**Kick-off: robotic lawn mower for small gardens**

Our customer is a garden-tool brand. Its buyers have lawns of up to 500 m² and no wish to mow them. They want a robotic lawn mower that works inside a boundary wire, leaves the clippings on the lawn and goes home to charge or when it rains. We make it under contract, 12,000 a year.

We are a moulder and assembler of garden appliances. Assembly is by hand with ordinary drivers. Each tool must pay for itself in four years, so pieces that serve both sides are welcome.

What it must do:
- Size at most 470 mm long, 320 wide and 250 high. Mass at most 8 kg.
- Cut at least 160 mm wide. The owner sets the height anywhere from 25 to 60 mm.
- Run 2.5 hours on a charge at a mean draw of 26 W.
- Work on slopes of 35%, and keep full drive when one side of the nose climbs a 20 mm bump.
- Dock head-on with the brand's existing station: two contacts 44 mm apart, 81 mm above the ground, giving 29.4 V and at most 2.3 A.
- Withstand rain to IPX4. After storage at -15 °C the cutting height must still adjust.
- Take 150 N on a front corner, on whatever wheel meets a kerb first, and from a palm on the stop control.
- Meet IEC 60335-2-107. We want the blade standing within 2 seconds of a stop or a lift. A shoe pushed against the guarding with 50 N must not touch the blade.
- Let a dealer reach battery and electronics without removing wheels or cutting gear.

The factory cost aim is €190, tools included. Spend it on cutting and driving, not on comforts that are used twice a season.

## Design

**What the lawn and the station fix**

The station's 29.4 V is seven lithium-ion cells at 4.2 V. Seven cells of 2.5 Ah would give 25.9 V x 2.5 Ah = 65 Wh, which is 26 W for 2.5 hours with nothing over, so an aged pack would fall short. I take cells of 3.5 Ah, which cost more: 25.9 x 3.5 = 91 Wh, or 73 with a fifth lost to age.

On a 35% slope (19.3°) a 7.1 kg mower pulls back with 7.1 x 9.81 x 0.33 = 23 N. Rolling drag, taken as a tenth of the weight, adds 7 N. The hardest knock is 150 N on a front wheel, because it acts far below and outside whatever carries the nose.

**Two driven wheels and a nose that rocks**

Two driven rear wheels steer by their difference in speed, so the front wheels only have to follow. I consider one caster on the centre line. With an 82 mm wheel and 27 mm trail it sweeps at least 27 + 41 = 68 mm round its stem. It must clear the blade's guard behind it and the contacts at 81 mm height ahead of it. That makes the mower about 480 mm long, over the limit.

Two casters 220 mm apart leave the middle free. On a rigid nose, a bump under one of them would unload a driven wheel. So both stand in a bumper that rocks 6° each way on a central pin: 220 x sin 6° = 23 mm between the wheels. The contacts rock too, about 4 mm sideways, which their width of 19 mm allows for.

**Setting the height without moving the body**

Raising the body on its wheels would move the contacts away from the station's. The blade therefore moves alone. Its motor stands in an aluminium cup, 69.85 mm across, which slides in an acetal guide. A motor or a top knob for the height costs money and another sealed opening for a job done twice a season. An M8 screw, turned from below with a key, does it and holds itself: 50 mm of travel in 40 turns.

Acetal shrinks more than aluminium. The guide is bored to 70.2, a gap of 0.35. Over 35 °C of cooling it loses about 70 x 35 x 0.000088 = 0.22, so 0.13 remains at -15 °C. The tolerances of bore and cup must together stay below that.

At the 70 mm cut the cup's rim stands at 70 + 16 + 87 = 173 mm, 0.8 under the lid. That stack sets the body's height.

**The blade and its fence**

Swinging knives on a disc carry less energy but are several small parts to replace. I choose one rigid star of 2 mm stainless steel 420, 180 mm across, with eight ground edges. Turned over, it presents the other four. At 3,600 rpm it carries about 24 J, so it is tempered to bend on a stone. The motor gives 0.18 N m, which is 68 W at that speed.

The star nearly fills the space between the chassis' front comb and its rear trough: just under 6 mm remain in front and about 7.5 behind. Raked fins stiffen the front teeth. The side guards' outer faces stand 37 mm outside the blade, and 21 at the front corners. Their tips hang 32 mm above the ground so that they do not drag.

**Torque at the driven wheels**

The 30 N on the slope, at 62 mm radius, is 1.9 N m, or 0.93 a wheel. Each gearmotor gives 2 N m, and 4.5 for a moment, through an 81:1 planetary gearbox. At 296° a second the mower runs at 0.32 m/s. The gearbox's sealed output flange carries the wheel, so the chassis needs only a pad with an opening and four screw holes.

A hexagon, 10 across flats and 18 long, drives each nylon hub. At 4.5 N m the loaded half of each flat bears 4,500 / (3 x 17 x 2.9²) = 10 MPa on average. The battery stands behind the motors, where its weight gives the wheels grip.

**A kerb under one caster**

The wheel's axle lies 110 mm beside and 80 below the rocking pin, 136 in all. The knock gives 150 x 0.136 = 20.4 N m. The pin is stainless steel, 19.8 mm across its journal and 12 inside, and bends at 20,400 / 659 = 31 MPa; it yields at 190 or more. Its seat in the chassis is about 15 mm long and sees 6 x 20,400 / (20 x 15²) = 27 MPa at its edge, which glass-filled polypropylene bears, with a strength of about 70.

Each caster's 8 mm stem takes 150 N at 57 mm: 8.6 N m, 173 MPa, where stainless steel 304 yields at about 205. But it stands only 6 mm deep in its arm. That socket alone would see 6 x 8,600 / (8 x 6²) = 179 MPa at its edge, above the 160 or so at which the cast aluminium yields, and the M6 thread below is too thin to take much of the moment. The socket must be deeper. When the mower is lifted, the stem drops 5 mm and its magnet leaves a Hall switch.

**Rain, and a palm on the button**

Foam gaskets, squeezed by a third, close lid, pod and bumper; O-rings close motors, guide and contacts. Two pins on top feel rain, and two coils under the nose sense the boundary wire.

The stop button travels 2.5 mm and its switch opens after 0.9. Its stem runs in a guide 31.5 long. With friction of 0.3, a press on the rim would jam any guide shorter than 2 x 0.3 x 22.5 = 13.5 mm. A slap of 150 N lands on the cap's skirt, 283 mm², at 0.5 MPa.

**What 12,000 a year pays for**

The body is injection moulded. A thermoformed tray would be cheaper to tool, but every boss, motor pad and rib would have to be added to it. Chassis and side guards are PP-GF30 for stiffness; lid, cover, pod and bumper are ASA, which stands sunlight in its own colour. Moulding asks for draft, even walls and bosses along the draw; the chassis needs slides for its motor pads and front boss.

Caster arms and motor cup are die cast, then tapped or turned where they fit. Both casters are the same piece. The side guards are mirror images and need two tools. Pin, bush and blade hub are turned, since dies would gain little on round pieces.

Motors, battery pack, bearings, seals, switch, connectors and screws are bought.

**Leads that cross moving joints**

The nose lead runs through the hollow pin, on the rocking axis. Its plug, 9.9 x 5, has a diagonal of 11.1 and passes the 12 mm bore. The blade motor's lead has a loop for the height travel. Clips hold the leads of wheel motors, nose and keypad, and the keypad lead hangs in a loop so that it can be plugged in with the lid raised.

**Building it, and opening it again**

Pin and gearmotors go into the chassis first. The cutter is built aside and screwed in from below. Then come the front axle, battery, main board, guards and wheels. The finished lid closes the body with ten screws from below, and the blade goes on last. Ordinary drivers and keys turn every screw; pin, bushes and bearings also need a press, and the circlip its pliers. For service, the lid's screws are reached past wheels and guards, with the blade turned aside.

**Check against the brief**

The model does not yet have the changes named below: it still has the 180 mm blade without a second comb, and the caster stems 220 mm apart and 6 mm deep in their arms.

- Size: met with the casters straight, 420 x 290 x 225 mm. The width is missed when the casters swing round: each reaches 71 mm from its stem, 68 along the wheel and 21.5 across to the tyre's edge, and both may point outward as the mower backs out of the station, 220 + 2 x 71 = 362 mm. Stems 176 mm apart would bring it to 318, but the nose must then stand further ahead, to clear the guards, and rock further, as 176 x sin 6° = 18 mm falls short of the bump. Before I change it so, I ask the buyer: may 362 mm pass while the casters turn? Mass: met, 7.1 kg.
- Cut: met, 180 mm wide, and no less than 160 once the blade shrinks; 20 to 70 mm high.
- Run time: met. 26 W for 2.5 hours takes 65 Wh; the pack holds 91, and 73 with a fifth lost to age.
- Lawn of 500 m²: to be tested. One charge of the aged pack lasts 73 / 26 = 2.8 hours and sweeps 0.32 x 0.18 x 10,100 s = 582 m² before overlap. A blade of 160 mm, as the shoe may demand, sweeps 517.
- Slope: torque met, 0.93 of 2 N m. Grip to be tested, above all downhill on wet grass, when weight leaves the driven wheels.
- Bump: met, 23 mm.
- Station: met on level ground, contacts 44 apart and 81 high, seven cells for 29.4 V. The station's 2.3 A charges them at 2.3 / 3.5 = 0.66 of their capacity an hour; the pack must be ordered for that.
- IPX4: to be tested. Height after -15 °C: about 0.13 mm of play left at nominal sizes; the drag of cold wiper, grease and screw seal is to be tested.
- 150 N loads: pin and seat hold by the sums above; the stems need deeper sockets, whose depth is to be worked out before release; caster arms, wheel axles, bumper shell, chassis wall and pod to be tested.
- 2-second stop: to be tested. Shoe: missed, and with it the standard, whose other demands are to be tested. At cuts below 32 mm the blade runs under the guard tips, and the front comb is close to it. Guards low enough for every cut would drag. A foot may reach the edges, so before release a second comb inside the guards must follow the blade and reach below it at every cut, and the blade must shrink to stand clear of it, to 160 mm at the least. Still to be worked out are how this comb hangs from the motor cup, leaving the height screw and the lid's screws within reach, and how close its teeth must stand to stop a shoe. The guards stay, to keep a shoe out at high cuts; the comb's drag at low ones is to be tested.
- Service: met. The owner pays for the simple height screw by turning the mower over.
- Cost: not costed. Part prices and tool quotes must still show whether the mower keeps to €190 and each tool pays for itself in four years, or 48,000 mowers. The hand-turned height screw, the passive front axle and the shared caster serve it.

design.py (build123d, millimetres) builds the pieces and their assembly, and ends with product, the parts list, where each made piece names the folder of its shop programs. Its other words: bodies: what moves as one, the first standing still; joins: how the copies of a body hold; joints: a tree, each at 0 in the pose drawn; holds_by: the pair that keeps a setting, or hand, or load; lifted: off the floor for this move; stops: copies that meet at the end of a range; couples: gears, screws, belts and cables; followers: pushed along until they touch; rolls: how it runs on the floor; springs: their two ends; cables: drawn only; order: each copy with the way it comes from, and how far; show: about six seconds of the product at work; along: threaded on before the wire is fixed; yearly: how many are made in a year; spec: the ratings, loads, sizes and flows of such a product; turn: leaves its place by turning; drives: what moves each axis; tools: tool points with their payload; unit: two parts of one bought reducer or screw. Part 1 of 3:

FILE: design.py
"""Robotic lawn mower: two driven rear wheels, two casters on a rocking front axle, one star blade.

The origin lies on the floor under the rear axle, the nose points to -x, the left side is -y.
"""
import math

from build123d import *


# ---------------------------------------------------------------- common sizes
WALL = 3.2
DRAFT = math.tan(math.radians(1))
RIB_DRAFT = math.tan(math.radians(0.6))
PCB = 1.6
BIG, SMALL = 4.2, 3.5  # the two thread-forming screws
BIG_L, SMALL_L = 16, 13
PILOT = {BIG: 3.3, SMALL: 2.75}
CLEAR = {BIG: 4.6, SMALL: 3.9}
BOSS = {BIG: 8.4, SMALL: 7.0}
WELL_FLOOR, WELL_WALL = 2.5, 2.2
LEAD_L, LEAD_ANGLE, LEAD_BLEND_R, LEAD_EDGE_R = 1.2, 20, 1, 0.3  # the lead-ins of the pivot's and the contacts' O-rings, ISO 3601-2
LEAD_FLARE = LEAD_L * math.tan(math.radians(LEAD_ANGLE))
SIDES = (-1, 1)  # left, right


def both(half):
    """A whole outline from its left half, which runs from nose to tail."""
    return half + [(x, -y, r) for x, y, r in reversed(half) if y]


def pairs(*spots):
    """Each place on the left and on the right."""
    return [(x, side * y) for x, y in spots for side in (-1, 1)]


def oblong(x0, x1, y0, y1, r):
    return [(x0, y0, r), (x1, y0, r), (x1, y1, r), (x0, y1, r)]


def ring_of(r, count, start=45, x=0):
    return [(x + r * math.cos(a), r * math.sin(a)) for a in (math.radians(start + 360 * k / count) for k in range(count))]


# ---------------------------------------------------------------- outlines: x, y, corner radius
BAND = both([(-266, -38, 200), (-263, -76, 200), (-253, -117, 9), (-75, -129, 400), (64, -127, 12), (70, 0, 600)])
TIER = both([(-257, -42, 60), (-252, -115, 9), (-215, -118, 7), (-215, -71, 8), (-117, -77, 20), (-74, -127, 16), (62, -125, 11), (68, 0, 600)])
COVER = both([(-315, 0, 50), (-302, -36, 4), (-285, -52, 3), (-279, -85, 100), (-272, -106, 13), (-212, -119, 13), (-208, -73, 13),
              (-119, -80, 16), (-78, -132, 12), (0, -134, 600), (69, -128, 18), (77, -62, 600), (79, 0, 600)])
COVER_LINE = [(-320, 170), (-286, 179.5), (-255, 186), (-217, 193), (-170, 199.5), (-118, 205.5), (-79, 209.3), (-35, 211.3), (0, 209.5), (23, 202.5),
              (40, 194.5), (52, 190.3), (66, 189.3), (90, 189.5)]  # x, z of the upper face
BUMPER = both([(-343, 0, 90), (-337, -30, 10), (-327, -40, 6), (-321, -78, 200), (-310, -122, 10), (-264, -123, 9), (-271, -83, 200),
               (-283, -41, 12), (-294, -32, 4), (-301, -14, 20)])
POD = oblong(-213, -92, -48, 48, 17)

# ---------------------------------------------------------------- lid, cover, pod
BAND_Z, SHELF_Z, ROOF_Z = 145, 161, 177
RISER_IN, RISER_T, COVE_R, COVER_EDGE_R = 3.6, 2.5, 1.5, 1.2
COVER_SCREWS = [(x, side * y, z) for x, y, z in ((-228, 45, ROOF_Z), (-180, 58, 184), (-36, 104, 196), (16, 96, 190)) for side in (-1, 1)]  # z: where cover and lid meet
POD_GASKET_T, POD_GASKET_GAP, POD_GASKET_IN, POD_GASKET_W = 3, 2, -2, 4.4  # soft closed-cell foam, squeezed by a third, so the lid does not bow between the screws
POD_Z, POD_TOP, PANEL_Z, PANEL_T = ROOF_Z + POD_GASKET_GAP, 221.5, 219.8, 1.2
POD_FLARE, POD_RIM = 1.0, 3.0
POD_SCREWS = pairs((-200, 35), (-105, 35))
KEYS, KEY_D = pairs((-143, 27.5), (-119, 27.5)), 18
LAMPS = [(-119, 0), *pairs((-141, 8))]
PIPE_D, PIPE_L, PIPE_HEAD_D, PIPE_HEAD_T = 3, 17.8, 3.8, 1.5  # light pipes, under closed windows of the smoked panel
RAIN_X, RAIN_Y, RAIN_D = -204.5, 4, 2.5
RAIN_PINS = pairs((RAIN_X, RAIN_Y))
RAIN_L, RAIN_CORD, RAIN_GLAND_D, RAIN_GLAND_H, SEAT_R, SEAT_Z = 12, 1.5, 4.9, 2, 3, 212.5  # the O-ring of each rain pin, and the bosses of pins and pipes
KEY_CABLE_X, VENT = -193, (14, -66)  # the vent lies over the beeper and lets its sound out
STOP_X, STOP_D, STOP_TOP, STOP_TRAVEL = -174, 45, 225, 2.5
STOP_FLOOR, STOP_GUIDE, STOP_FOOT = 212.5, 7, 188  # the guide is 31.5 long, so a press on the cap's rim neither cocks nor locks the stem
STOP_STEM, STOP_PLAY, STOP_TUBE_R, STOP_HOLE_R = 9, 0.15, 6.7, 7.6  # the tube passes through a hole of the keypad board
STOP_SPRING_OD, STOP_SPRING_WIRE, STOP_SPRING_L, STOP_SPRING_FREE = 18, 1.1, 10, 19
STOP_SEAL_T, STOP_WASHER_D, STOP_WASHER_T = 1, 25, 1.5
SWITCH_AT, PLUNGER_FREE, PLUNGER_TRAVEL, PLUNGER_HELD = (STOP_X, 11), 11.2, 2.1, 1.5  # the button's washer holds the switch shut; it opens after 0.9 of the travel
PLUNGER_Z = STOP_FOOT - STOP_SEAL_T
KEY_BOARD, KEY_BOARD_Z = oblong(-208, -99, -41, 41, 7), PLUNGER_Z + PLUNGER_FREE - PLUNGER_HELD
LID_TOWERS = [(x, y, KEY_BOARD_Z) for x, y in POD_SCREWS] + COVER_SCREWS
DRAIN_W, DRAIN_H, DRAIN_END = 4, 2.5, 44.4  # rain leaves the button's well through the pod's right side

# ---------------------------------------------------------------- chassis
TUB_WALL, TUB_IN = 3.8, 5.4
RIM_Z, FLOOR_Z, STEP_Z, ARCH_Z = 170.5, 95, 109, 132
TROUGH_Z, TROUGH_X, TROUGH_Y = 34, -38, 85
ARCH_X = -65
WELL_Z, LID_SEAL_T = 160, 1.0
LID_SCREWS = pairs((-235, 78), (-196, 46), (-100, 66), (-60, 102), (45, 99))  # a driver reaches each past wheels and guards
GUARD_SCREWS = [(-214, -53), (-86, -83), (-76, -98)]
GASKET_T, GASKET_IN, GASKET_W = 5, 3.9, 7  # soft closed-cell foam, which the rim squeezes by a third
COMB_X, COMB_Y, COMB_T, COMB_GAPS = -231, 54, 2.8, 6  # the comb across the front of the blade
FIN_TIP, FIN_ROOT = 3.5, 15  # how far the raked fin of each tooth stands ahead of the comb
BOARD_Z, BOARD_X0, BOARD_X1, BOARD_Y = 148, -58, 20, 95
BOARD_SCREWS, BOARD_FINS = pairs((-44, 89), (12, 89)), (-51, 0, 53)
SOCKETS = {"left motor": -64, "battery": -40, "blade motor": -22.5, "nose": 21, "keypad": 42, "right motor": 64}
WAYS = {"left motor": 8, "battery": 6, "blade motor": 10, "right motor": 8}  # Micro-Fit 3.0; no lead fits the socket of another kind
SIGNAL_SOCKETS = {"nose": (9.9, 9.5, 5), "keypad": (17.9, 7.6, 4.8)}  # JST PHD 2 x 4 and PH 1 x 8: width, depth, height
SOCKET_PEG_X, SOCKET_PEGS = BOARD_X0 + 4.6, {6: (0,), 8: (-2.35, 2.35), 10: (-3.85, 3.85)}
PACK_X, PACK_L, PACK_T, PACK_H, PAD_GAP, PAD_T = 35.5, 135, 21, 72, 3.4, 5
PACK_Z = BOARD_Z - PAD_GAP - PACK_H
STRAP_Y, STRAP_L, STRAP_W, STRAP_T = 87, 188, 16, 3
CLIP_BAND, CLIP_LEGS, CLIP_W, CLIP_REACH = 1.2, 2.6, 10, 8  # P-clips; reach: from the cable's side to the screw
CLIPS = [(-70, -30, 120, 5, 1), (-70, 30, 120, 5, -1), (-152, 48, 124, 4, 1)]  # x, y, z and diameter of the cable, side of the screw
CLIP_SEATS = [(x, y + side * (d / 2 + CLIP_REACH), z - d / 2 - CLIP_BAND) for x, y, z, d, side in CLIPS]
KEY_CLIP_X, KEY_CLIP_Y, KEY_CLIP_SEAT, KEY_CABLE_D = -145, 48, 162, 4  # a P-clip under the lid keeps the keypad cable off the rising motor cup
KEY_CLIP_SCREW = (KEY_CLIP_X, KEY_CLIP_Y + KEY_CABLE_D / 2 + CLIP_REACH)

# ---------------------------------------------------------------- wheel drives
WHEEL_R, TYRE_R, RIM_R, WHEEL_LUGS, WHEEL_CAP_R = 62, 57.5, 51.5, 16, 48.2
PAD_Y, DRIVE_BORE, FLANGE_T = 98, 44, 5
DRIVE_SCREWS = pairs((-26, 19), (26, 19))
HEX_AF, HEX_FROM, HEX_L = 10, 17, 18
GEAR_RATIO = 81
FACE_RING, FACE_CORD, FACE_GROOVE = 46, 2, 1.55  # the O-ring under each of the three motors
SNAP_AT, SNAP_BEAD, SNAP_W, SNAP_NOSE = 8, 0.8, 8, 1.8  # the wheel caps' bead, deep enough for a hub that has swollen in the wet
PRY_W, PRY_DEEP, PRY_REACH, PRY_H = 6, 1.5, 4.5, 1  # a screwdriver's way under each wheel cap

# ---------------------------------------------------------------- cutter
BLADE_X, BLADE_R, BLADE_T, BLADE_TIP, BLADE_ROOT, BLADE_BORE = -135, 90, 2, 10, 36, 14
BEVEL_ANGLE, BEVEL_LAND, BEVEL_L = 25, 0.3, 48
CUT_LOW, CUT, CUT_HIGH = 20, 45, 70
HUB_D, HUB_T, HUB_NECK, HUB_H, HUB_SCREWS = 38, 8, 16, 15, ring_of(13, 4)
SHAFT_D, SHAFT_AF, SHAFT_SHORT, SHAFT_TAP = 10, 7, 0.5, 13  # the shaft's hexagon drives the hub; it ends short, so the end screw draws the hub against the shoulder
CUP_OVER_BLADE, CUP_R, CUP_H, CUP_FLOOR, CUP_SKIRT = 16, 35, 87, 4, 5
CUP_PLAY, CUP_WAIST_R, TICK_STEP, TICK_R, TICK_DEEP = 0.15, 34.4, 10, 0.5, 0.1  # the cup's diameter lies this far under the wiper's size; the height scale's rings
GUIDE_BORE = 70.2  # the acetal guide shrinks more than the cup, and leaves it free down to -20 C
EAR_T, EAR_W, LIFT_X, LIFT_PITCH, LIFT_L = 11, 16, 49, 1.25, 80
LIFT_SEAL_T, LIFT_SLEEVE_D, LIFT_SLEEVE_L, LIFT_WASHER_T, LIFT_NUT_T = 2.5, 10, 6, 1, 4  # the sleeve's length sets the seal's squeeze, a fifth
LIFT_HEAD_Z = FLOOR_Z - LIFT_SLEEVE_L
LOW_STOP = FLOOR_Z + LIFT_WASHER_T + LIFT_NUT_T  # a nut drawn tight against washer, sleeve and head
HIGH_STOP = LOW_STOP + EAR_T + CUT_HIGH - CUT_LOW  # two nuts jammed on each other, flush with the screw's tip
EAR_Z = LOW_STOP - CUT_LOW - CUP_OVER_BLADE
CUP_WAIST = (EAR_Z - 2, EAR_Z + EAR_T + 2)  # round the ear the cup stays as cast, and clear of the guide
MOTOR_D, MOTOR_L, MOTOR_PILOT, MOTOR_SCREWS = 57, 55, 25, ring_of(19, 4)
SHIELD_R, SHIELD_T, SHIELD_BORE = 31, 2, 18
GUIDE_X, GUIDE_HOLE, GUIDE_R, GUIDE_T, GUIDE_TOP = 10, 52, 59, 4, 156
GUIDE_SCREWS = ring_of(64, 4, x=GUIDE_X)
GUIDE_RING, GUIDE_CORD, GLAND_R, GLAND_H = 103, 2.5, 53.75, 3.3  # the O-ring is squeezed radially, between the guide's pilot and the chassis, and loads no flange
WIPER_R, WIPER_H = 39, 5
GUIDE_FOOT = FLOOR_Z - GUIDE_T - WIPER_H - 1.2  # the height scale is read at this edge
TICKS = [GUIDE_FOOT - CUP_OVER_BLADE - cut for cut in range(CUT_LOW, CUT_HIGH + 1, TICK_STEP)]
CUP_Z = CUT + CUP_OVER_BLADE

# ---------------------------------------------------------------- front axle
BUMPER_Z, SEAM_Z, SEAM_GAP, BUMPER_TOP = 99, 140.5, 0.6, 158
PIVOT_Z, ROCK = 121, 6
BRACKET_X, BRACKET_Y, WING_Y = -268, 24, 36
BUFFER_Y, BUFFER_W, BUFFER_H, BUFFER_WALL, SHOULDER_T = 28, 10, 17, 2.6, 4.2  # the bracket's shoulders land on two buffers of the chassis
PIN_D, PIN_BORE, PIN_HEAD, PIN_SEAT, PIN_L, PIN_X = 20, 12, 24, 19, 64, -246.7  # the nose lead's plug, 9.9 x 5, passes through the bore
PIN_KNURL, PIN_RING, PIN_CORD, PIN_GLAND_D, PIN_GLAND_H = 7, 20, 1.5, 22.4, 2  # the O-ring lies in the nose end of the chassis' boss
PIN_GLAND_AT = -PIN_X + PIN_SEAT - LEAD_L
BUSH_D, BUSH_L, BUSH_FLANGE, BUSH_FLANGE_D = 24, 37, 2, 30
BUSH_STEP_D, BUSH_RELIEF = 22, 0.3  # a step on the flange fills the lead-in and keeps the O-ring in its gland; its bore clears the pin's seat
SHIM_T, CIRCLIP_AT, CIRCLIP_D, CIRCLIP_T, CIRCLIP_SLOT = 1, 59.7, 19, 1.2, 1.3  # DIN 471 20 x 1.2
LIP_H, NOSE_GASKET_T, NOSE_GASKET_GAP, NOSE_GASKET_IN, NOSE_GASKET_W = 2.5, 3, 2, 1.5, 3  # foam between the shell's lip and the cap's rebate
CHIN, CHIN_Z, KEEL_Y = oblong(-326, -307, -36, 36, 5), 72, 30.5
CONTACT_Y, CONTACT_Z, CONTACT_W, CONTACT_H, CONTACT_L = 22, 81, 19, 12, 10
CONTACT_BOSS, CONTACT_BACK, CONTACT_TAP, CONTACT_DRILL = 6.5, 3.3, 8, 9.5
CONTACT_WASHER_T, LUG_T, LUG_BARREL = 0.8, 0.75, 3.3
CONTACT_RING, CONTACT_CORD, CONTACT_GLAND_D, CONTACT_GLAND_H, ACCESS_D = 6.5, 1.5, 8.9, 2, 9
CONTACT_STEP_D = 8.5  # the contact seats on the mouth of the lead-in, and its step pushes the O-ring on into the gland
CONTACT_X = CHIN[0][0] + (BUMPER_Z - CONTACT_Z) * DRAFT
COILS, COIL_Z, PEGS = pairs((-310, 64)), 83, pairs((-312, 80))
BUMPER_SCREWS = pairs((-303, 48), (-293, 72))
NOSE_BOARD = both([(-331, 0, 60), (-327, -28, 6), (-318, -40, 6), (-312, -78, 60), (-305, -99, 2), (-281, -99, 2), (-285, -66, 20), (-296, -38, 6), (-311, -20, 6)])
NOSE_BOARD_Z, NOSE_PLUG_X = 139.4, -324
SPARE_R, SPARE_Z, SPARE_PITCH = 8, 114, 3  # the spare turn in the leads of contacts and coils

# ---------------------------------------------------------------- casters
STEM_X, STEM_Y, TRAIL, DROP = -290, 110, 27, 5
STEM_D, STEM_L, STEM_SUNK, STEM_CONE, STEM_THREAD, TOWER_TOP, STEM_BUSH_D = 8, 39, 6, 0.6, 12, 128, 10
STEM_NECK, RELIEF_D, RELIEF_L = 1.8, 6.2, 2.5  # the rolled threads end this far from their shanks, so the arm's tapped holes begin with a relief
TOWER_RIB, CROSS_RIB_Y = 1.5, 34.2  # the cross ribs stand on the chin's side walls
ARM_TOP, ARM_BOTTOM, ARM_R, ARM_Y, ARM_T = 98, 80, 9.5, 18, 5
CASTER_R, CASTER_TYRE_R, CASTER_RIM_R, CASTER_LUGS, CASTER_CAP_R = 41, 38.5, 34, 15, 33
LUG_ROWS = ((10.5, 21.5, -90), (-11, -0.5, -90 + 180 / CASTER_LUGS))  # from, to, first lug's angle
BEARING_IN, BEARING_OUT, BEARING_W, BEARING_SEAT = -7, 15, 7, 21.88  # the hub's shoulder lies trapped between the two bearings
AXLE_L = BEARING_OUT - BEARING_IN - 1  # short of the arm, so that its head clamps the inner rings
HEAD_D, HEAD_T = 12, 3.5


# ================================================================ shapes that many pieces use
def turns(corners, inset):
    """For each corner (x, y, radius) of a counter-clockwise outline moved in by inset: place, radius, the ways in and out, the angle between them."""
    spots = [Vector(x, y) for x, y, _ in corners]
    ways = [(b - a).normalized() for a, b in zip(spots, spots[1:] + spots[:1])]
    for spot, (_, _, r), a, b in zip(spots, corners, ways[-1:] + ways, ways):
        turn = math.atan2(a.cross(b).Z, a.dot(b))
        yield spot + Vector(-a.Y - b.Y, a.X + b.X) * (inset / (1 + a.dot(b))), max(r - inset * math.copysign(1, turn), 0.6) if r else 0, a, b, turn


def outline(corners, inset=0.0, z=0.0):
    """A closed wire through corners (x, y, radius), counter-clockwise, moved in by inset."""
    bends = []
    for spot, r, a, b, turn in turns(corners, inset):
        spot += Vector(0, 0, z)
        run = r * math.tan(abs(turn) / 2)
        bends.append((spot - a * run, spot + (b - a).normalized() * (r / math.cos(turn / 2) - r), spot + b * run) if r else (spot,))
    edges = []
    for bend, following in zip(bends, bends[1:] + bends[:1]):
        edges += [Edge.make_three_point_arc(*bend)] if len(bend) > 1 else []
        edges.append(Edge.make_line(bend[-1], following[0]))
    return Wire(edges)


def prism(corners, *levels, smooth=False, on=Plane.XY):
    """The outline lofted through levels (height, inset): a drafted or crowned body."""
    return Solid.make_loft([on * outline(corners, inset, z) for z, inset in levels], ruled=not smooth)


def section(*points):
    """A half section through (radius, height[, corner radius]), for revolving about z."""
    return Plane.XZ * Face(outline([(*p, 0)[:3] for p in points]))


def spun(*points):
    return Solid.revolve(section(*points), 360, Axis.Z)


def taper(r, z0, z1, slope=DRAFT):
    """A round post of radius r at z1 that widens toward z0."""
    return spun((0, z0), (r + abs(z1 - z0) * slope, z0), (r, z1), (0, z1))


def rod(r, z0, z1):
    return taper(r, z0, z1, 0)


def tube(r0, r1, z0, z1):
    return spun((r0, z0), (r1, z0), (r1, z1), (r0, z1))


def slab(x0, x1, y0, y1, z0, z1):
    return Solid.make_box(x1 - x0, y1 - y0, z1 - z0, Plane((x0, y0, z0)))


def rib(x0, x1, y0, y1, root, tip):
    """A drafted rib, of these sizes at its tip."""
    return prism(oblong(x0, x1, y0, y1, 0), (root, -abs(tip - root) * RIB_DRAFT), (tip, 0))


def polygon_of(across, corners=6):
    return [(x, y, 0) for x, y in ring_of(across / 2 / math.cos(math.pi / corners), corners, 0)]


def stadium(length, width):
    return oblong(-length / 2, length / 2, -width / 2, width / 2, width / 2 - 0.1)


def boss(screw, root, tip):
    return taper(BOSS[screw] / 2, root, tip, RIB_DRAFT)


def pilot(screw, mouth, end):
    """The cored hole of a thread-forming screw, with its lead-in."""
    r, way = PILOT[screw] / 2 + 0.05, math.copysign(1, end - mouth)
    return spun((0, mouth - way), (r + 0.5, mouth - way), (r + 0.5, mouth), (r, mouth + way * 0.6), (r - abs(end - mouth) * RIB_DRAFT, end), (0, end))


def well(screw, root, top):
    """A tower, hollow from below, whose top a screw's head bears on: its body and its hollow."""
    r = screw + 0.3
    hollow = spun((0, root - 6), (r + (top - WELL_FLOOR - root + 6) * RIB_DRAFT, root - 6), (r, top - WELL_FLOOR), (CLEAR[screw] / 2, top - WELL_FLOOR),
                  (CLEAR[screw] / 2, top + 1), (0, top + 1))
    return taper(r + WELL_WALL, root, top, RIB_DRAFT), hollow


def gland(d, deep):
    """The room of a greased radial O-ring under z = 0, and over it the lead-in, with both its edges rounded."""
    r, mouth = d / 2, d / 2 + LEAD_FLARE
    return spun((0, -deep), (r, -deep), (r, 0, LEAD_BLEND_R), (mouth, LEAD_L, LEAD_EDGE_R), (mouth + 0.5, LEAD_L), (mouth + 0.5, LEAD_L + 1), (0, LEAD_L + 1))


def flat_gasket(corners, inset, wide, thick):
    with BuildPart() as gasket:
        extrude(Face(outline(corners, inset), [outline(corners, inset + wide)]), thick, dir=(0, 0, 1))
    return gasket.part


ACROSS = Plane.XZ  # sketch in x and z, height toward -y
FORWARD = Plane((0, 0, 0), (0, -1, 0), (-1, 0, 0))  # sketch in -y and z, height toward the nose


# ================================================================ chassis
def tub(w=0.0):
    """The chassis' skin, or the room that lies w inside it."""
    top = RIM_Z + (5 if w else 0)
    body = prism(TIER, (TROUGH_Z + w, TUB_IN + w + (RIM_Z - TROUGH_Z - w) * DRAFT), (top, TUB_IN + w - (top - RIM_Z) * DRAFT))
    lean = 100 * DRAFT
    under = prism([(-300, 0, 0), (TROUGH_X + w + lean, 0, 0), (TROUGH_X + w, FLOOR_Z + w, 4 + w), (-300, FLOOR_Z + w, 0)], (-150, 0), (150, 0), on=ACROSS)
    arch = prism([(ARCH_X - lean, 0, 0), (100, 0, 0), (100, ARCH_Z, 0), (-30, ARCH_Z, 60), (ARCH_X, 110, 10)], (70, 0.7 - w), (150, -0.3 - w), on=ACROSS)
    arch = arch & prism(oblong(-100, 120, -160, -TROUGH_Y + w, 0), (0, -TROUGH_Z * DRAFT), (150, (150 - TROUGH_Z) * DRAFT))
    step = prism([(-280, -150, 0), (-190, -150, 0), (-190, -66.4 + w, 0), (-280, -61 + w, 0)], (FLOOR_Z - 1, -0.6), (STEP_Z + w, -0.3))
    return body.cut(under, arch, arch.mirror(Plane.XZ), step, step.mirror(Plane.XZ)).solid()


def drive_place(side):
    """At the drive's mounting face, with z along the axle and outward."""
    return Location((0, side * PAD_Y, WHEEL_R), (-side * 90, 0, 0))


PIVOT = Location(Plane((0, 0, PIVOT_Z), (0, -1, 0), (-1, 0, 0)))  # z runs from the origin toward the nose


NOSE_WALL = 249.5  # the middle of the chassis' front wall, along the pivot


def drive_bore():
    return taper(DRIVE_BORE / 2, 1, -18, RIB_DRAFT)


def pivot_bore():
    """The seat of the pin, and the gland of its O-ring."""
    return rod(PIN_D / 2, -PIN_X - 1, 270).fuse(Pos(0, 0, PIN_GLAND_AT) * gland(PIN_GLAND_D, PIN_GLAND_H))


def front_comb():
    """It closes the way to the blade between the two guards, with their teeth and pitch. A fin on each tooth leads a stone's knock into the front wall."""
    face, root = COMB_X - COMB_T, FLOOR_Z + 1
    wall = rib(face, COMB_X, -COMB_Y, COMB_Y, root, TROUGH_Z)
    comb = wall.cut(*[Pos(0, (k - (COMB_GAPS - 1) / 2) * TOOTH_PITCH) * prism(TOOTH_GAP, (-COMB_X - 5, 0), (-COMB_X + 10, 0), on=FORWARD) for k in range(COMB_GAPS)])
    rake = prism([(face - FIN_TIP, TROUGH_Z, 2), (COMB_X, TROUGH_Z, 0), (COMB_X, root, 0), (face - FIN_ROOT, root, 0)], (-COMB_Y, 0), (COMB_Y, 0), on=ACROSS)
    fin = rib(face - FIN_ROOT, COMB_X - 1, -COMB_T / 2, COMB_T / 2, root, TROUGH_Z) & rake
    return comb.fuse(*[Pos(0, (k - COMB_GAPS / 2) * TOOTH_PITCH) * fin for k in range(COMB_GAPS + 1)])


def guide_opening():
    """The gland of the guide's O-ring, with its lead-in, and over it the bore that centres the guide's pilot."""
    ledge = FLOOR_Z + GLAND_H
    return spun((0, FLOOR_Z - 1), (GLAND_R + 0.4, FLOOR_Z - 1), (GLAND_R + 0.4, FLOOR_Z), (GLAND_R, FLOOR_Z + 0.7), (GLAND_R - 0.03, ledge), (GUIDE_HOLE, ledge),
                (GUIDE_HOLE + 0.1, ledge + 5), (0, ledge + 5))


def make_chassis():
    room, mid = tub(TUB_WALL), tub(TUB_WALL / 2)
    inner_floor = FLOOR_Z + TUB_WALL
    blind = [(x + BLADE_X, y, BIG) for x, y in GUIDE_SCREWS] + [(x, side * y, SMALL) for x, y in GUARD_SCREWS for side in (1, -1)]
    posts = BOARD_SCREWS + pairs((PACK_X, STRAP_Y))
    roots = [ARCH_Z - 12 if x > 0 else STEP_Z + 1 if x < -200 else FLOOR_Z + 1 for x, y in LID_SCREWS]
    gusset = prism([(-260, FLOOR_Z, 0), (-224, FLOOR_Z, 0), (-244, WELL_Z - 1, 0), (-260, WELL_Z - 1, 0)], (-30, 0), (30, 0), on=ACROSS)
    buffers = [oblong(y, y + BUFFER_W, -BUFFER_H, 0, 2) for y in (BUFFER_Y, -BUFFER_Y - BUFFER_W)]
    pocket = oblong(PACK_X - PACK_T / 2 - 0.8, 80, -PACK_L / 2 - 0.8, PACK_L / 2 + 0.8, 0)
    with BuildPart() as inside:  # all that stands on the floors
        add(prism(pocket, (TROUGH_Z + 1, -2.1), (PACK_Z + 25, -1.6)))
        add(prism(pocket, (TROUGH_Z, 0.4), (PACK_Z + 26, -0.2)), mode=Mode.SUBTRACT)
        add([rib(PACK_X - PACK_T / 2 - 1.5, 70, y - 1.4, y + 1.4, TROUGH_Z + 1, PACK_Z) for y in (-38, 38)])
        add([rib(PACK_X + PACK_T / 2 + 1, 70, y - 0.8, y + 0.8, PACK_Z - 1, PACK_Z + 45) for y in (-38, 38)])
        add([rib(BOARD_X0 + 3, TROUGH_X - 3, y - 0.8, y + 0.8, FLOOR_Z + 1, BOARD_Z) for y in BOARD_FINS])
        add([rib(-255, -220, y - 1, y + 1, FLOOR_Z + 1, WELL_Z) & gusset for y in (-15, 15)])
        add([Pos(x, y) * boss(SMALL, 115, BOARD_Z) for x, y in posts])
        add([Pos(x, y) * boss(SMALL, FLOOR_Z + 1, z) for x, y, z in CLIP_SEATS])
        add([Pos(x, y) * boss(screw, FLOOR_Z + 1, FLOOR_Z + 16) for x, y, screw in blind])
        add([Pos(x, y) * well(BIG, root, WELL_Z)[0] for (x, y), root in zip(LID_SCREWS, roots)])
        add(Pos(BLADE_X + GUIDE_X, 0) * taper(GLAND_R + 2.7, FLOOR_Z + 1, FLOOR_Z + GLAND_H + 3.2))
        add(mid, mode=Mode.INTERSECT)
    with BuildPart() as chassis:
        add(tub())
        add(room, mode=Mode.SUBTRACT)
        add([inside.part, front_comb()])
        # pads of the two gearmotors
        with Locations(drive_place(-1), drive_place(1)):
            add([taper(DRIVE_BORE / 2 + 3.8, -14.5, 0), *[Pos(x, y) * boss(BIG, -14.5, 0) for x, y in DRIVE_SCREWS]])
            add([drive_bore(), *[Pos(x, y) * pilot(BIG, 0, -12.5) for x, y in DRIVE_SCREWS]], mode=Mode.SUBTRACT)
        # boss of the front axle, and the two buffers that end its swing
        with Locations(PIVOT):
            add([taper(PIN_D / 2 + 3.5, NOSE_WALL, -PIN_X + PIN_SEAT), spun((17, NOSE_WALL), (20, NOSE_WALL), (19.8, 260), (17.3, 260))])
            add([prism(buffer, (NOSE_WALL, -0.2), (-BRACKET_X + 5, 0.05)) for buffer in buffers])
            add([pivot_bore(), *[prism(buffer, (NOSE_WALL + 2, BUFFER_WALL + 0.25), (-BRACKET_X + 6, BUFFER_WALL)) for buffer in buffers]], mode=Mode.SUBTRACT)
        add(Pos(BLADE_X + GUIDE_X, 0) * guide_opening(), mode=Mode.SUBTRACT)
        add([Pos(x, y) * well(BIG, root, WELL_Z)[1] for (x, y), root in zip(LID_SCREWS, roots)], mode=Mode.SUBTRACT)
        add([Pos(x, y) * pilot(screw, FLOOR_Z, FLOOR_Z + 13.5) for x, y, screw in blind], mode=Mode.SUBTRACT)
        add([Pos(x, y) * pilot(SMALL, BOARD_Z, ARCH_Z + 3 - (6 if x < 0 else 0)) for x, y in posts], mode=Mode.SUBTRACT)
        add([Pos(x, y) * pilot(SMALL, z, inner_floor - 0.5) for x, y, z in CLIP_SEATS], mode=Mode.SUBTRACT)
    return chassis.part


def make_body_gasket():
    return flat_gasket(TIER, GASKET_IN, GASKET_W, GASKET_T)


# ================================================================ lid and cover
def under_cover(depth=0.0):
    """All that lies more than depth under the cover's upper face."""
    line = Edge.make_spline([Vector(x, -200, z) for x, z in COVER_LINE])
    if depth:
        ways = [line.tangent_at(Vector(x, -200, z)) for x, z in COVER_LINE]
        line = Edge.make_spline([Vector(x + t.Z * depth, -200, z - t.X * depth) for (x, z), t in zip(COVER_LINE, ways)])
    a, b = line @ 0, line @ 1
    corners = [b, b + Vector(60, 0, 0), Vector(b.X + 60, -200, 100), Vector(a.X - 60, -200, 100), a - Vector(60, 0, 0), a]
    return Solid.extrude(Face(Wire([line, *(Edge.make_line(p, q) for p, q in zip(corners, corners[1:]))])), (0, 400, 0))


def hood(w=0.0):
    """The lid's two tiers, or the room that lies w inside them."""
    edge = 0.01 if w else 0.9
    band = prism(BAND, (BAND_Z - bool(w), w), (SHELF_Z - w - edge, w + 0.5), *([] if w else [(SHELF_Z, 0.5 + edge)]))
    tier = prism(TIER, (SHELF_Z - 6, w - 0.1), (ROOF_Z - w - edge, w + 0.4), *([] if w else [(ROOF_Z, 0.4 + edge)]))
    return band.fuse(tier).solid()


def make_lid():
    with BuildPart() as riser:  # the wall that carries the cover's edge
        add(prism(TIER, (ROOF_Z - 1, RISER_IN), (215, RISER_IN + (216 - ROOF_Z) * RIB_DRAFT)))
        add(prism(TIER, (ROOF_Z - 2, RISER_IN + RISER_T), (216, RISER_IN + RISER_T - (218 - ROOF_Z) * RIB_DRAFT)), mode=Mode.SUBTRACT)
        add(under_cover(WALL + 0.3), mode=Mode.INTERSECT)
        add(slab(-280, -240, -20, 20, 170, 200), mode=Mode.SUBTRACT)  # rain runs out at the front
    with BuildPart() as cove:  # it blends the upper tier into the shelf at each side
        arc = [math.radians(a) for a in (10, 28, 45, 62, 80)]
        add(prism(TIER, *[(SHELF_Z - 0.1 + COVE_R * (1 - math.cos(a)), 0.1 - COVE_R * (1 - math.sin(a))) for a in arc], smooth=True))
        add(prism(oblong(-230, -70, -113, 113, 0), (SHELF_Z - 1, 0), (SHELF_Z + 3, 0.2)), mode=Mode.INTERSECT)
    with BuildPart() as lid:
        add([hood(), cove.part])
        add(hood(WALL), mode=Mode.SUBTRACT)
        add(riser.part)
        with Locations(*LID_SCREWS):
            add(boss(BIG, ROOF_Z - 1, WELL_Z))
            add(pilot(BIG, WELL_Z, ROOF_Z - 2.5), mode=Mode.SUBTRACT)
        with Locations(KEY_CLIP_SCREW):
            add(boss(SMALL, ROOF_Z - 1, KEY_CLIP_SEAT))
            add(pilot(SMALL, KEY_CLIP_SEAT, ROOF_Z - 2.5), mode=Mode.SUBTRACT)
        add([Pos(x, y) * well(SMALL, ROOF_Z - 1, z)[0] for x, y, z in LID_TOWERS])
        add([Pos(x, y) * well(SMALL, ROOF_Z - 1, z)[1] for x, y, z in LID_TOWERS], mode=Mode.SUBTRACT)
        add([Pos(x, y) * rod(d / 2, ROOF_Z - 4, ROOF_Z + 1) for x, y, d in ((KEY_CABLE_X, 0, 20), (*VENT, 8))], mode=Mode.SUBTRACT)
    return lid.part


def make_top_cover():
    with BuildPart() as bosses:
        with Locations(*COVER_SCREWS):
            add(boss(SMALL, 20, 0))
        add(under_cover(WALL / 2), mode=Mode.INTERSECT)
    with BuildPart() as bores:
        with Locations(*COVER_SCREWS):
            add(pilot(SMALL, 0, 20))
        add(under_cover(WALL - 0.5), mode=Mode.INTERSECT)
    with BuildPart() as cover:
        extrude(Face(outline(COVER, z=160)), 60, dir=(0, 0, 1))
        add(under_cover(), mode=Mode.INTERSECT)
        fillet(cover.faces().sort_by(Axis.Z)[-1].edges(), COVER_EDGE_R)
        add(under_cover(WALL), mode=Mode.SUBTRACT)
        extrude(Face(outline(POD, -POD_FLARE - 0.3, 160)), 60, dir=(0, 0, 1), mode=Mode.SUBTRACT)
        add(bosses.part)
        add(bores.part, mode=Mode.SUBTRACT)
    return cover.part


# ================================================================ pod
def pod_room(w):
    return prism(POD, (POD_Z - 1, w - POD_FLARE), (PANEL_Z - w, w - 0.1))


def stop_well():
    return spun((0, STOP_FLOOR), (STOP_D / 2 + 0.5, STOP_FLOOR), (STOP_D / 2 + 0.7, POD_TOP + 1), (0, POD_TOP + 1))


def drain_outlet(end):
    mouth = oblong(STOP_X - DRAIN_W / 2 + 0.2, STOP_X + DRAIN_W / 2 - 0.2, STOP_FLOOR + 0.1, STOP_FLOOR + DRAIN_H, 0.8)
    return prism(mouth, (1 - DRAIN_END, 0), (-end, (DRAIN_END - end) * RIB_DRAFT), on=ACROSS)


def make_pod():
    with BuildPart() as pod:
        add(prism(POD, (POD_Z, -POD_FLARE), (POD_TOP - 1, 0), (POD_TOP, 0.8)))
        add([pod_room(WALL), prism(POD, (PANEL_Z, POD_RIM), (POD_TOP + 1, POD_RIM - 0.1))], mode=Mode.SUBTRACT)
        with Locations(*[(x, y, POD_TOP) for x, y in pairs((POD[0][0] + 1, 28.5), (POD[1][0] - 1, 28.5))]):  # drain notches in the rim
            Box(6, 2, 2, mode=Mode.SUBTRACT)
        with Locations((STOP_X, 0)):  # the stop button's well and guide
            add(taper(STOP_D / 2 + 2.7, PANEL_Z - 1, STOP_FLOOR - 2.5))
            add(rib(-DRAIN_W / 2 - 2.3, DRAIN_W / 2 + 2.3, STOP_D / 2, DRAIN_END + 2, PANEL_Z - 1, STOP_FLOOR - 2.5))
            add([stop_well(), rib(-DRAIN_W / 2, DRAIN_W / 2, STOP_D / 2 - 2, DRAIN_END, POD_TOP + 1, STOP_FLOOR)], mode=Mode.SUBTRACT)
            add([taper(STOP_TUBE_R + 0.3, STOP_FLOOR - 1, STOP_FLOOR + STOP_GUIDE), taper(STOP_TUBE_R, STOP_FLOOR - 1, STOP_FOOT)])
            add(taper(STOP_STEM / 2 + STOP_PLAY, STOP_FLOOR + STOP_GUIDE + 1, STOP_FOOT, RIB_DRAFT), mode=Mode.SUBTRACT)
        with Locations(*POD_SCREWS):
            add(boss(SMALL, PANEL_Z - 1, KEY_BOARD_Z + PCB))
            add(pilot(SMALL, KEY_BOARD_Z + PCB, PANEL_Z - 2.5), mode=Mode.SUBTRACT)
        with Locations(*LAMPS, *RAIN_PINS):
            add(taper(SEAT_R, PANEL_Z - 1, SEAT_Z))
        with Locations(*LAMPS):  # the pipes' heads lie sunk under the panel
            add([rod(PIPE_D / 2, SEAT_Z - 1, PANEL_Z), rod(PIPE_HEAD_D / 2 + 0.2, PANEL_Z - PIPE_HEAD_T, PANEL_Z + 1)], mode=Mode.SUBTRACT)
        with Locations(*RAIN_PINS):  # the panel closes the glands of the O-rings
            add([rod(RAIN_D / 2, SEAT_Z - 1, PANEL_Z), rod(RAIN_GLAND_D / 2, PANEL_Z - RAIN_GLAND_H, PANEL_Z + 1)], mode=Mode.SUBTRACT)
        with Locations(*KEYS):
            add(rod(7, PANEL_Z - 4, PANEL_Z + 1), mode=Mode.SUBTRACT)
        add(drain_outlet(POD[2][1] + 2), mode=Mode.SUBTRACT)
    return pod.part


def make_keypad_panel():
    with BuildPart() as panel:
        extrude(Face(outline(POD, POD_RIM + 0.2)), PANEL_T, dir=(0, 0, 1))
        with BuildSketch(Plane.XY.offset(PANEL_T)):  # rims that the finger finds the touch keys by, the lamps' windows, the frame of the rain pins
            with Locations(*KEYS):
                Circle(KEY_D / 2)
                Circle(KEY_D / 2 - 1.2, mode=Mode.SUBTRACT)
            with Locations(LAMPS[0]):
                RectangleRounded(13, 7, 1)
            with Locations(*LAMPS[1:]):
                RectangleRounded(6, 8, 1)
            with Locations((RAIN_X, 0)):
                SlotOverall(17, 8, rotation=90)
                SlotOverall(15, 6, rotation=90, mode=Mode.SUBTRACT)
        extrude(amount=0.4)
        with BuildSketch():
            with Locations((STOP_X, 0)):
                Circle(STOP_D / 2 + 0.7)
            with Locations(*RAIN_PINS):
                Circle(RAIN_D / 2 + 0.15)
        extrude(amount=2, mode=Mode.SUBTRACT)
    return panel.part


def make_pod_gasket():
    return flat_gasket(POD, POD_GASKET_IN, POD_GASKET_W, POD_GASKET_T)


def make_stop_cap():
    r, rim, under = STOP_D / 2, STOP_FLOOR + STOP_TRAVEL, STOP_FLOOR + STOP_SPRING_L
    with BuildPart() as cap:
        revolve(section((0, under), (r - 2.3, under, 0.8), (r - 2.1, rim), (r, rim), (r - 0.15, STOP_TOP, 2), (0, STOP_TOP)), Axis.Z)
        add(taper(STOP_STEM / 2, under + 1, STOP_FOOT, RIB_DRAFT))
        add(pilot(BIG, STOP_FOOT, under), mode=Mode.SUBTRACT)
    return cap.part


def make_stop_spring():
    with BuildPart() as spring:
        add(tube(STOP_SPRING_OD / 2 - STOP_SPRING_WIRE, STOP_SPRING_OD / 2, 0, STOP_SPRING_L))
    return spring.part


RAIN_PIN = [(0, -RAIN_L), (RAIN_D / 2 - 0.2, -RAIN_L), (RAIN_D / 2 + 0.03, 0.5 - RAIN_L), (RAIN_D / 2 + 0.03, 0), (2.5, 0), (2.5, 0.6), (2, 1), (0, 1)]


def make_rain_pin():
    """Smooth under the head, for its O-ring, and knurled below that; its tip rests on a spring contact of the keypad board."""
    with BuildPart() as pin:
        revolve(section(*RAIN_PIN), Axis.Z)
    return pin.part


# ================================================================ side guards
GUARD_TIP, GUARD_ROOT, GUARD_EDGE, GUARD_TOP = 32, 55, 72.5, 108
GUARD_FRONT, GUARD_CORNER, GUARD_REAR = (-225, -66, 0), (-176, -125, 14), (-65, -132, 3)
GUARD = [GUARD_FRONT, GUARD_CORNER, GUARD_REAR, (-65, -90, 0), (-83, -74, 4), (-107, -74, 4), (-114, -62, 4), (-205, -59, 3), (-205, -46, 3), (-222, -46, 3)]
GUARD_SLOTS, SLOT_W = 6, 4.5
TOOTH_PITCH, TOOTH_W, TOOTH_T = 15.8, 4.5, 4.4
HALF_GAP = (TOOTH_PITCH - TOOTH_W) / 2
TOOTH_GAP = [(-HALF_GAP - 0.4, GUARD_TIP - 3, 0), (HALF_GAP + 0.4, GUARD_TIP - 3, 0), (HALF_GAP, GUARD_ROOT, 4), (-HALF_GAP, GUARD_ROOT, 4)]


def guard_roof(w=0.0):
    """All that lies more than w under the guard's slope, its swell over the blade and its apron round the chassis."""
    slope = prism([(-200, 0, 0), (150, 0, 0), (150, GUARD_EDGE - 10, 0), (73, FLOOR_Z, 0), (-200, FLOOR_Z, 0)], (50, w), (260, w), on=FORWARD)
    swell = Pos(-155, -4) * spun((0, 45), (116 - w, 45), (116 - w, 67 - w), (86 - w / 2.5, FLOOR_Z - w, 22 - w), (0, FLOOR_Z - w))
    apron = prism([(-145, -44, 0), TIER[5], (0, -126, 0), (0, -44, 0)], (65, w - 5), (FLOOR_Z - w, w + 4))
    return slope.fuse(swell, apron).solid()


def guard_prism(inset=0.0):
    return prism(GUARD, (GUARD_TIP - bool(inset), inset), (FLOOR_Z + 1, inset + (FLOOR_Z + 1 - GUARD_TIP) * DRAFT))


def comb_gaps():
    corner, gaps = Vector(GUARD_CORNER[:2]), []
    for end, first, count in ((GUARD_FRONT, 13.5, 4), (GUARD_REAR, 17.5, 6)):
        way = (Vector(end[:2]) - corner).normalized()
        gaps += [prism(TOOTH_GAP, (-7, 0), (7, 0), on=Plane(corner + way * (first + k * TOOTH_PITCH), way, way.cross(Vector(0, 0, 1)))) for k in range(count)]
    way = Vector(GUARD_REAR[0] - GUARD_FRONT[0], -80).normalized()
    gaps.append(prism(TOOTH_GAP, (-9, 1.6), (9, 1.6), on=Plane(corner + Vector(2.6, 1), way, way.cross(Vector(0, 0, 1)))))
    return gaps + [prism([(60, GUARD_TIP - 1, 0), (126.4, GUARD_TIP - 1, 0), (126, GUARD_ROOT + 10, 4), (60, FLOOR_Z - 8, 0)], (60, 0), (75, 0), on=FORWARD)]


def make_left_guard():
    hug = TUB_IN + (RIM_Z - GUARD_TOP) * DRAFT - 0.4
    skirt = [(-274, -7, 0), GUARD_CORNER, GUARD_REAR, (GUARD_REAR[0], -7, 0)]
    with BuildPart() as upstand:
        add(prism(TIER, (FLOOR_Z - 2.8, hug - 2.6), (GUARD_TOP, hug - 2.3)))
        add(prism(TIER, (FLOOR_Z - 4, hug + 0.3), (GUARD_TOP + 1, hug)), mode=Mode.SUBTRACT)
        add(prism(oblong(-198, GUARD_REAR[0] - 1.3, -150, 0, 0), (FLOOR_Z - 4, 0), (GUARD_TOP + 1, 0.3)), mode=Mode.INTERSECT)
    with BuildPart() as guard:
        add(guard_prism())
        add(guard_roof(), mode=Mode.INTERSECT)
        add(guard_roof(WALL) & prism(skirt, (GUARD_TIP - 1, TOOTH_T), (FLOOR_Z, TOOTH_T + (FLOOR_Z + 1 - GUARD_TIP) * DRAFT)), mode=Mode.SUBTRACT)
        add(upstand.part)
        add(comb_gaps(), mode=Mode.SUBTRACT)
        with BuildSketch(Plane.XY.offset(GUARD_ROOT + 5)):
            for k in range(GUARD_SLOTS):
                inner, outer = Vector(-189 + 13.5 * k, -79), Vector(-173 + 16.6 * k, -116 - 0.6 * k)
                SlotCenterPoint((inner + outer) / 2, outer, SLOT_W)
            with Locations(*GUARD_SCREWS):
                Circle(CLEAR[SMALL] / 2)
        extrude(amount=FLOOR_Z - GUARD_ROOT - 4, mode=Mode.SUBTRACT)
    return guard.part


def make_right_guard():
    with BuildPart() as guard:
        add(make_left_guard())
        mirror(about=Plane.XZ, mode=Mode.REPLACE)
    return guard.part


# ================================================================ front axle
SHELL_TOP, CAP_FOOT = SEAM_Z - SEAM_GAP / 2, SEAM_Z + SEAM_GAP / 2
BRACKET = both([(-302.5, -36, 3), (-297, -36, 3), (-284, -BRACKET_Y, 15), (BRACKET_X, -BRACKET_Y, 3)])  # under the cap's wings it flares into the shell
BRACKET_DRAIN = (-285, 0, BUMPER_Z)
WEEPS, WEEP_L, WEEP_W = [(-316, 0, CHIN_Z), *[(x, y, COIL_Z) for x, y in COILS]], 5, 1  # slits that let condensation out of the sealed nose


def shell_skin(w=0.0):
    """The bumper's lower shell with chin and coil wells, or the room that lies w inside it."""
    top = SHELL_TOP + (4 if w else 0)
    body = prism(BUMPER, (BUMPER_Z + w, w + (SHELL_TOP - BUMPER_Z - w) * DRAFT), (top, w - (top - SHELL_TOP) * DRAFT))
    keel = [(-KEEL_Y, CHIN_Z, 6), (KEEL_Y, CHIN_Z, 6), (KEEL_Y + 36, CHIN_Z + 42, 0), (-KEEL_Y - 36, CHIN_Z + 42, 0)]
    chin = prism(CHIN, (CHIN_Z - 1, w + (BUMPER_Z - CHIN_Z + 1) * DRAFT), (BUMPER_Z + w + 1, w - (w + 1) * DRAFT)) & prism(keel, (300, w), (330, w), on=FORWARD)
    pots = [Pos(x, y) * spun((0, COIL_Z + w), (8.7 - w, COIL_Z + w, 3.5 - w), (9 - w, BUMPER_Z + w + 1), (0, BUMPER_Z + w + 1)) for x, y in COILS]
    return body.fuse(chin, *pots).solid()


def bracket_skin(w=0.0):
    """Its floor runs on from the shell's, so a knock on a caster does not bend the wall between them."""
    return prism(BRACKET, (BUMPER_Z + w, w + (SHELL_TOP - BUMPER_Z - w) * DRAFT), (SHELL_TOP + bool(w), w))


def bush_bore():
    """Reamed after moulding."""
    return PIVOT * rod(BUSH_D / 2, 260, -BRACKET_X + BUSH_L + 0.5)


def contact_place(side):
    return Location(Plane((CONTACT_X, side * CONTACT_Y, CONTACT_Z), (0, -1, 0), (-1, 0, 0)))


def contact_bore():
    """The hole of the contact's boss, and the gland of its O-ring."""
    return rod(CONTACT_BOSS / 2 + 0.2, -WALL - 1, 0).fuse(gland(CONTACT_GLAND_D, CONTACT_GLAND_H))


def contact_access(far):
    """The hole in the chin's back that the contact's screw and its key go through, shut by a rubber plug."""
    return rod(ACCESS_D / 2, -far, -12)

def shoulder(side):
    """Its underside rises by the axle's swing, so it lands flat on the buffer."""
    y0, y1 = sorted((side * (BRACKET_Y - 2.5), side * WING_Y))
    plate = prism(oblong(BRACKET_X - 0.3 - SHOULDER_T, BRACKET_X - 0.3, y0, y1, 1), (PIVOT_Z, (SHELL_TOP - PIVOT_Z) * DRAFT), (SHELL_TOP, 0))
    return plate & Location((0, 0, PIVOT_Z), (side * ROCK, 0, 0)) * slab(-300, -250, -50, 50, 0, 50)


def stem_bore():
    return rod(STEM_BUSH_D / 2, BUMPER_Z - 1, TOWER_TOP + 1)


def shell_with(bore):
    tower, hollow = well(SMALL, BUMPER_Z + 1, NOSE_BOARD_Z)
    oval, half = stadium(CONTACT_W, CONTACT_H), TOWER_RIB / 2
    with BuildPart() as ribs:  # they tie each caster tower to the walls and to the next screw tower, and the bracket to the front wall
        for side in SIDES:
            y, (_, inboard) = side * STEM_Y, BUMPER_SCREWS[-1]
            add(rib(STEM_X - 40, STEM_X + 40, y - half, y + half, BUMPER_Z + 1, TOWER_TOP - 1))
            add(rib(STEM_X - half, STEM_X + half, *sorted((side * inboard, y + side * 20)), BUMPER_Z + 1, TOWER_TOP - 1))
            add(rib(BUMPER[0][0], BRACKET_X, side * CROSS_RIB_Y - half, side * CROSS_RIB_Y + half, BUMPER_Z + 1, TOWER_TOP - 1))
        add(shell_skin(WALL / 2), mode=Mode.INTERSECT)
    with BuildPart() as shell:
        add([shell_skin(), bracket_skin().cut(bracket_skin(WALL).cut(prism(BUMPER, (BUMPER_Z, -0.5), (SHELL_TOP + 2, -0.05))))])
        add([shoulder(-1), shoulder(1)])
        add(prism(BUMPER, (SHELL_TOP - 1, 1.6), (SHELL_TOP + LIP_H, 1.7)))  # lip inside the cap
        add(shell_skin(WALL), mode=Mode.SUBTRACT)
        add(ribs.part)
        with Locations(*BUMPER_SCREWS):
            add(tower)
            add(hollow, mode=Mode.SUBTRACT)
        with Locations(*pairs((STEM_X, STEM_Y))):  # caster towers, reamed for a bush at each end
            add(taper(7.6, BUMPER_Z + 1, TOWER_TOP, RIB_DRAFT))
            add(stem_bore(), mode=Mode.SUBTRACT)
        with Locations(*PEGS):
            add(taper(2, BUMPER_Z + 1, COIL_Z + 1))
        with Locations(contact_place(-1), contact_place(1)):  # collars round the charging contacts
            add(prism(oval, (-1.5, -1.9), (4, -1.7)))
            add([prism(oval, (LEAD_L, -0.2), (5, -0.3)), contact_bore(), contact_access(20)], mode=Mode.SUBTRACT)
        with Locations(BRACKET_DRAIN):
            add(rod(1.5, -1, WALL + 1), mode=Mode.SUBTRACT)
        with Locations(*WEEPS):
            add(rib(-WEEP_L / 2, WEEP_L / 2, -WEEP_W / 2, WEEP_W / 2, WALL + 1, -1), mode=Mode.SUBTRACT)
        add(bore, mode=Mode.SUBTRACT)
    return shell.part


def make_bumper_shell():
    return shell_with(bush_bore())


def crown(w=0.0):
    """The bumper cap's skin, or the room that lies w inside it."""
    r = 8 - w
    levels = [(BUMPER_TOP - 8 + r * math.sin(a), 0.2 + w + r * (1 - math.cos(a))) for a in (math.radians(17 * k) for k in range(6))]
    return prism(BUMPER, (CAP_FOOT - bool(w), w), levels[0]).fuse(prism(BUMPER, *levels, smooth=True)).solid()


def make_bumper_cap():
    with BuildPart() as cap:
        add(crown())
        add(prism(oblong(-303, BRACKET_X, -WING_Y, WING_Y, 3), (CAP_FOOT, 0), (CAP_FOOT + 2.5, 0.1)))  # wings over the bracket
        bow = [(0.3 - WING_Y, CAP_FOOT + 2, 0), (WING_Y - 0.3, CAP_FOOT + 2, 0), (WING_Y - 5, CAP_FOOT + 3.7, 15), (5 - WING_Y, CAP_FOOT + 3.7, 15)]
        add([prism(bow, (-x - 3, 0), (-x + 3, 0), on=FORWARD) for x in (-273, -282.5)])  # two ribs, which curve down at their ends
        add([crown(WALL), prism(BUMPER, (CAP_FOOT - 1, 1.35), (SHELL_TOP + LIP_H + NOSE_GASKET_GAP, 1.45))], mode=Mode.SUBTRACT)
        with Locations(*BUMPER_SCREWS):
            add(boss(SMALL, BUMPER_TOP - 1.5, NOSE_BOARD_Z + PCB))
            add(pilot(SMALL, NOSE_BOARD_Z + PCB, BUMPER_TOP - 3), mode=Mode.SUBTRACT)
    return cap.part


def make_bumper_gasket():
    return flat_gasket(BUMPER, NOSE_GASKET_IN, NOSE_GASKET_W, NOSE_GASKET_T)


def make_charging_contact():
    oval = stadium(CONTACT_W, CONTACT_H)
    with BuildPart() as contact:
        add(prism(oval, (LEAD_L, 0), (CONTACT_L, 0.15)))
        fillet(contact.edges().group_by(Axis.Z)[-1], 2.5)
        add([taper(CONTACT_STEP_D / 2, LEAD_L + 1, 0), taper(CONTACT_BOSS / 2, 1, -CONTACT_BACK)])
        add([Pos(x, 0) * taper(1.6, -1, CONTACT_L - 3) for x in (-5.7, 5.7)], mode=Mode.SUBTRACT)
        with Locations((0, 0, -CONTACT_BACK)):  # M4
            add(spun((0, -1), (2, -1), (2, CONTACT_TAP), (1.65, CONTACT_TAP), (1.65, CONTACT_DRILL), (0, CONTACT_DRILL + 1)), mode=Mode.SUBTRACT)
    return contact.part


def make_pivot_pin():
    """Knurled under the head; an O-ring seals its seat, and the nose cable runs through it."""
    r, b = PIN_D / 2, PIN_BORE / 2
    with BuildPart() as pin:
        revolve(section((b + 0.5, -2.5), (PIN_HEAD / 2, -2.5), (PIN_HEAD / 2, 0), (r + 0.04, 0), (r + 0.04, PIN_SEAT - 1), (r - 0.1, PIN_SEAT), (r - 0.1, PIN_L - 0.8),
                        (r - 0.9, PIN_L), (b + 0.5, PIN_L), (b, PIN_L - 0.5), (b, -2)), Axis.Z)
        add(tube(CIRCLIP_D / 2, r + 1, CIRCLIP_AT, CIRCLIP_AT + CIRCLIP_SLOT), mode=Mode.SUBTRACT)
    return pin.part


def make_pivot_bush():
    r, b, step, tip = BUSH_D / 2 + 0.045, PIN_D / 2 + 0.05, BUSH_STEP_D / 2, -BUSH_FLANGE - LEAD_L
    with BuildPart() as bush:
        revolve(section((b + BUSH_RELIEF, tip), (step, tip), (step + LEAD_FLARE, -BUSH_FLANGE), (BUSH_FLANGE_D / 2, -BUSH_FLANGE), (BUSH_FLANGE_D / 2, 0), (r, 0),
                        (r, BUSH_L - 0.8), (r - 0.5, BUSH_L), (b, BUSH_L), (b, -BUSH_FLANGE)), Axis.Z)
    return bush.part


# ================================================================ casters
def arm_underside(reach=35):
    """What lies under the arm's boss and bridge; it leans by the die's draft."""
    return Pos(0, 0, ARM_BOTTOM) * Rot(-2, 0, 0) * slab(-reach, reach, -reach, reach, -reach, 0.6)


def relief(mouth):
    """The drilled mouth of a tapped hole, which takes the plain neck of stem or axle."""
    r = RELIEF_D / 2
    return spun((0, mouth + 1), (0, mouth - RELIEF_L - 0.6 * r), (r, mouth - RELIEF_L), (r, mouth + 1))


def make_caster_arm():
    lean = math.tan(math.radians(2))
    leg = [(-8.6, ARM_TOP - 2, 2), (-8.6, ARM_BOTTOM - 3, 6), (TRAIL - 5, CASTER_R - 10, 8), (TRAIL + 17, CASTER_R - 10, 7), (8.6, ARM_BOTTOM - 1, 0), (8.6, ARM_TOP - 2, 2)]
    with BuildPart() as arm:
        add(rod(ARM_R, ARM_BOTTOM - 3, ARM_TOP))
        add(prism(oblong(-ARM_R + 0.1, ARM_R - 0.1, ARM_BOTTOM - 4, ARM_TOP - 1, 2), (0, 0), (-ARM_Y - 1, (ARM_Y + 1) * lean), on=ACROSS))
        add(arm_underside(), mode=Mode.SUBTRACT)
        add(prism(leg, (-ARM_Y, 0), (-ARM_Y - ARM_T, 0.2), on=ACROSS))
        add(prism(oblong(-5, 5, ARM_BOTTOM + 4, ARM_TOP - 5, 2.5), (-ARM_Y - ARM_T - 1, 0), (-7, 1.1), on=ACROSS), mode=Mode.SUBTRACT)
        seat = ARM_TOP - STEM_SUNK  # the stem's shank stands in the arm and takes the bending off its thread
        add(spun((0, ARM_BOTTOM - 3), (3, ARM_BOTTOM - 3), (3, seat - STEM_CONE), (STEM_D / 2, seat), (STEM_D / 2, ARM_TOP + 1), (0, ARM_TOP + 1)), mode=Mode.SUBTRACT)
        add(relief(seat), mode=Mode.SUBTRACT)
        with Locations(Location((TRAIL, 0, CASTER_R), (90, 0, 0))):
            add(taper(6, -ARM_Y - 1, BEARING_IN, 3 * lean))
            add([rod(3, -ARM_Y - ARM_T - 1, BEARING_IN + 1), relief(BEARING_IN)], mode=Mode.SUBTRACT)
    return arm.part


def shouldered(length):
    """A headed pin with an M6 end and a hexagon socket, from the face under its head."""
    r, tip = STEM_D / 2 - 0.02, -length - STEM_CONE - STEM_THREAD
    with BuildPart() as pin:
        revolve(section((0, tip), (2.4, tip), (3, tip + 0.6), (3, -length - STEM_CONE), (r, -length), (r, 0),
                        (HEAD_D / 2, 0), (HEAD_D / 2, HEAD_T - 0.5), (HEAD_D / 2 - 0.5, HEAD_T), (0, HEAD_T)), Axis.Z)
        extrude(Face(outline(polygon_of(4), z=HEAD_T)), 2.5, dir=(0, 0, -1), mode=Mode.SUBTRACT)
    return pin.part


def make_caster_stem():
    return shouldered(STEM_L + STEM_SUNK)


def make_caster_axle():
    return shouldered(AXLE_L)


# ================================================================ wheels; z runs along the axle and outward
def rim_face(r, z0, web, z1):
    """The rim's outer face, drafted both ways from the web."""
    return [(r - (web - z0) * DRAFT, z0), (r, web), (r - (z1 - web) * DRAFT, z1)]


def rim_bore(r, web, z1):
    """The rim's outer mouth, with the bead that the cap snaps behind."""
    hook = z1 - SNAP_AT
    return [(r - 0.1, z1), (r - SNAP_BEAD + 0.1, z1 - 0.8), (r - SNAP_BEAD, hook + SNAP_BEAD), (r, hook), (r - (hook - web) * DRAFT, web)]


def cap_tabs(r, rim_end, root):
    """Four springy tabs behind a wheel cap. Their backs are ramps of 45 degrees, so the cap can be prised off."""
    hook, face = rim_end - SNAP_AT + 0.05, r - SNAP_BEAD - 0.15
    collar = spun((face - 0.95, hook - SNAP_NOSE), (face - 0.05, hook - SNAP_NOSE), (r - 0.1, hook - 0.4), (r - 0.1, hook), (face, hook + SNAP_BEAD + 0.05), (face, root), (face - 1.1, root))
    return [collar & Rot(0, 0, 90 * k) * rib(r / 2, r + 2, -SNAP_W / 2, SNAP_W / 2, root + 1, hook - 3) for k in range(4)]
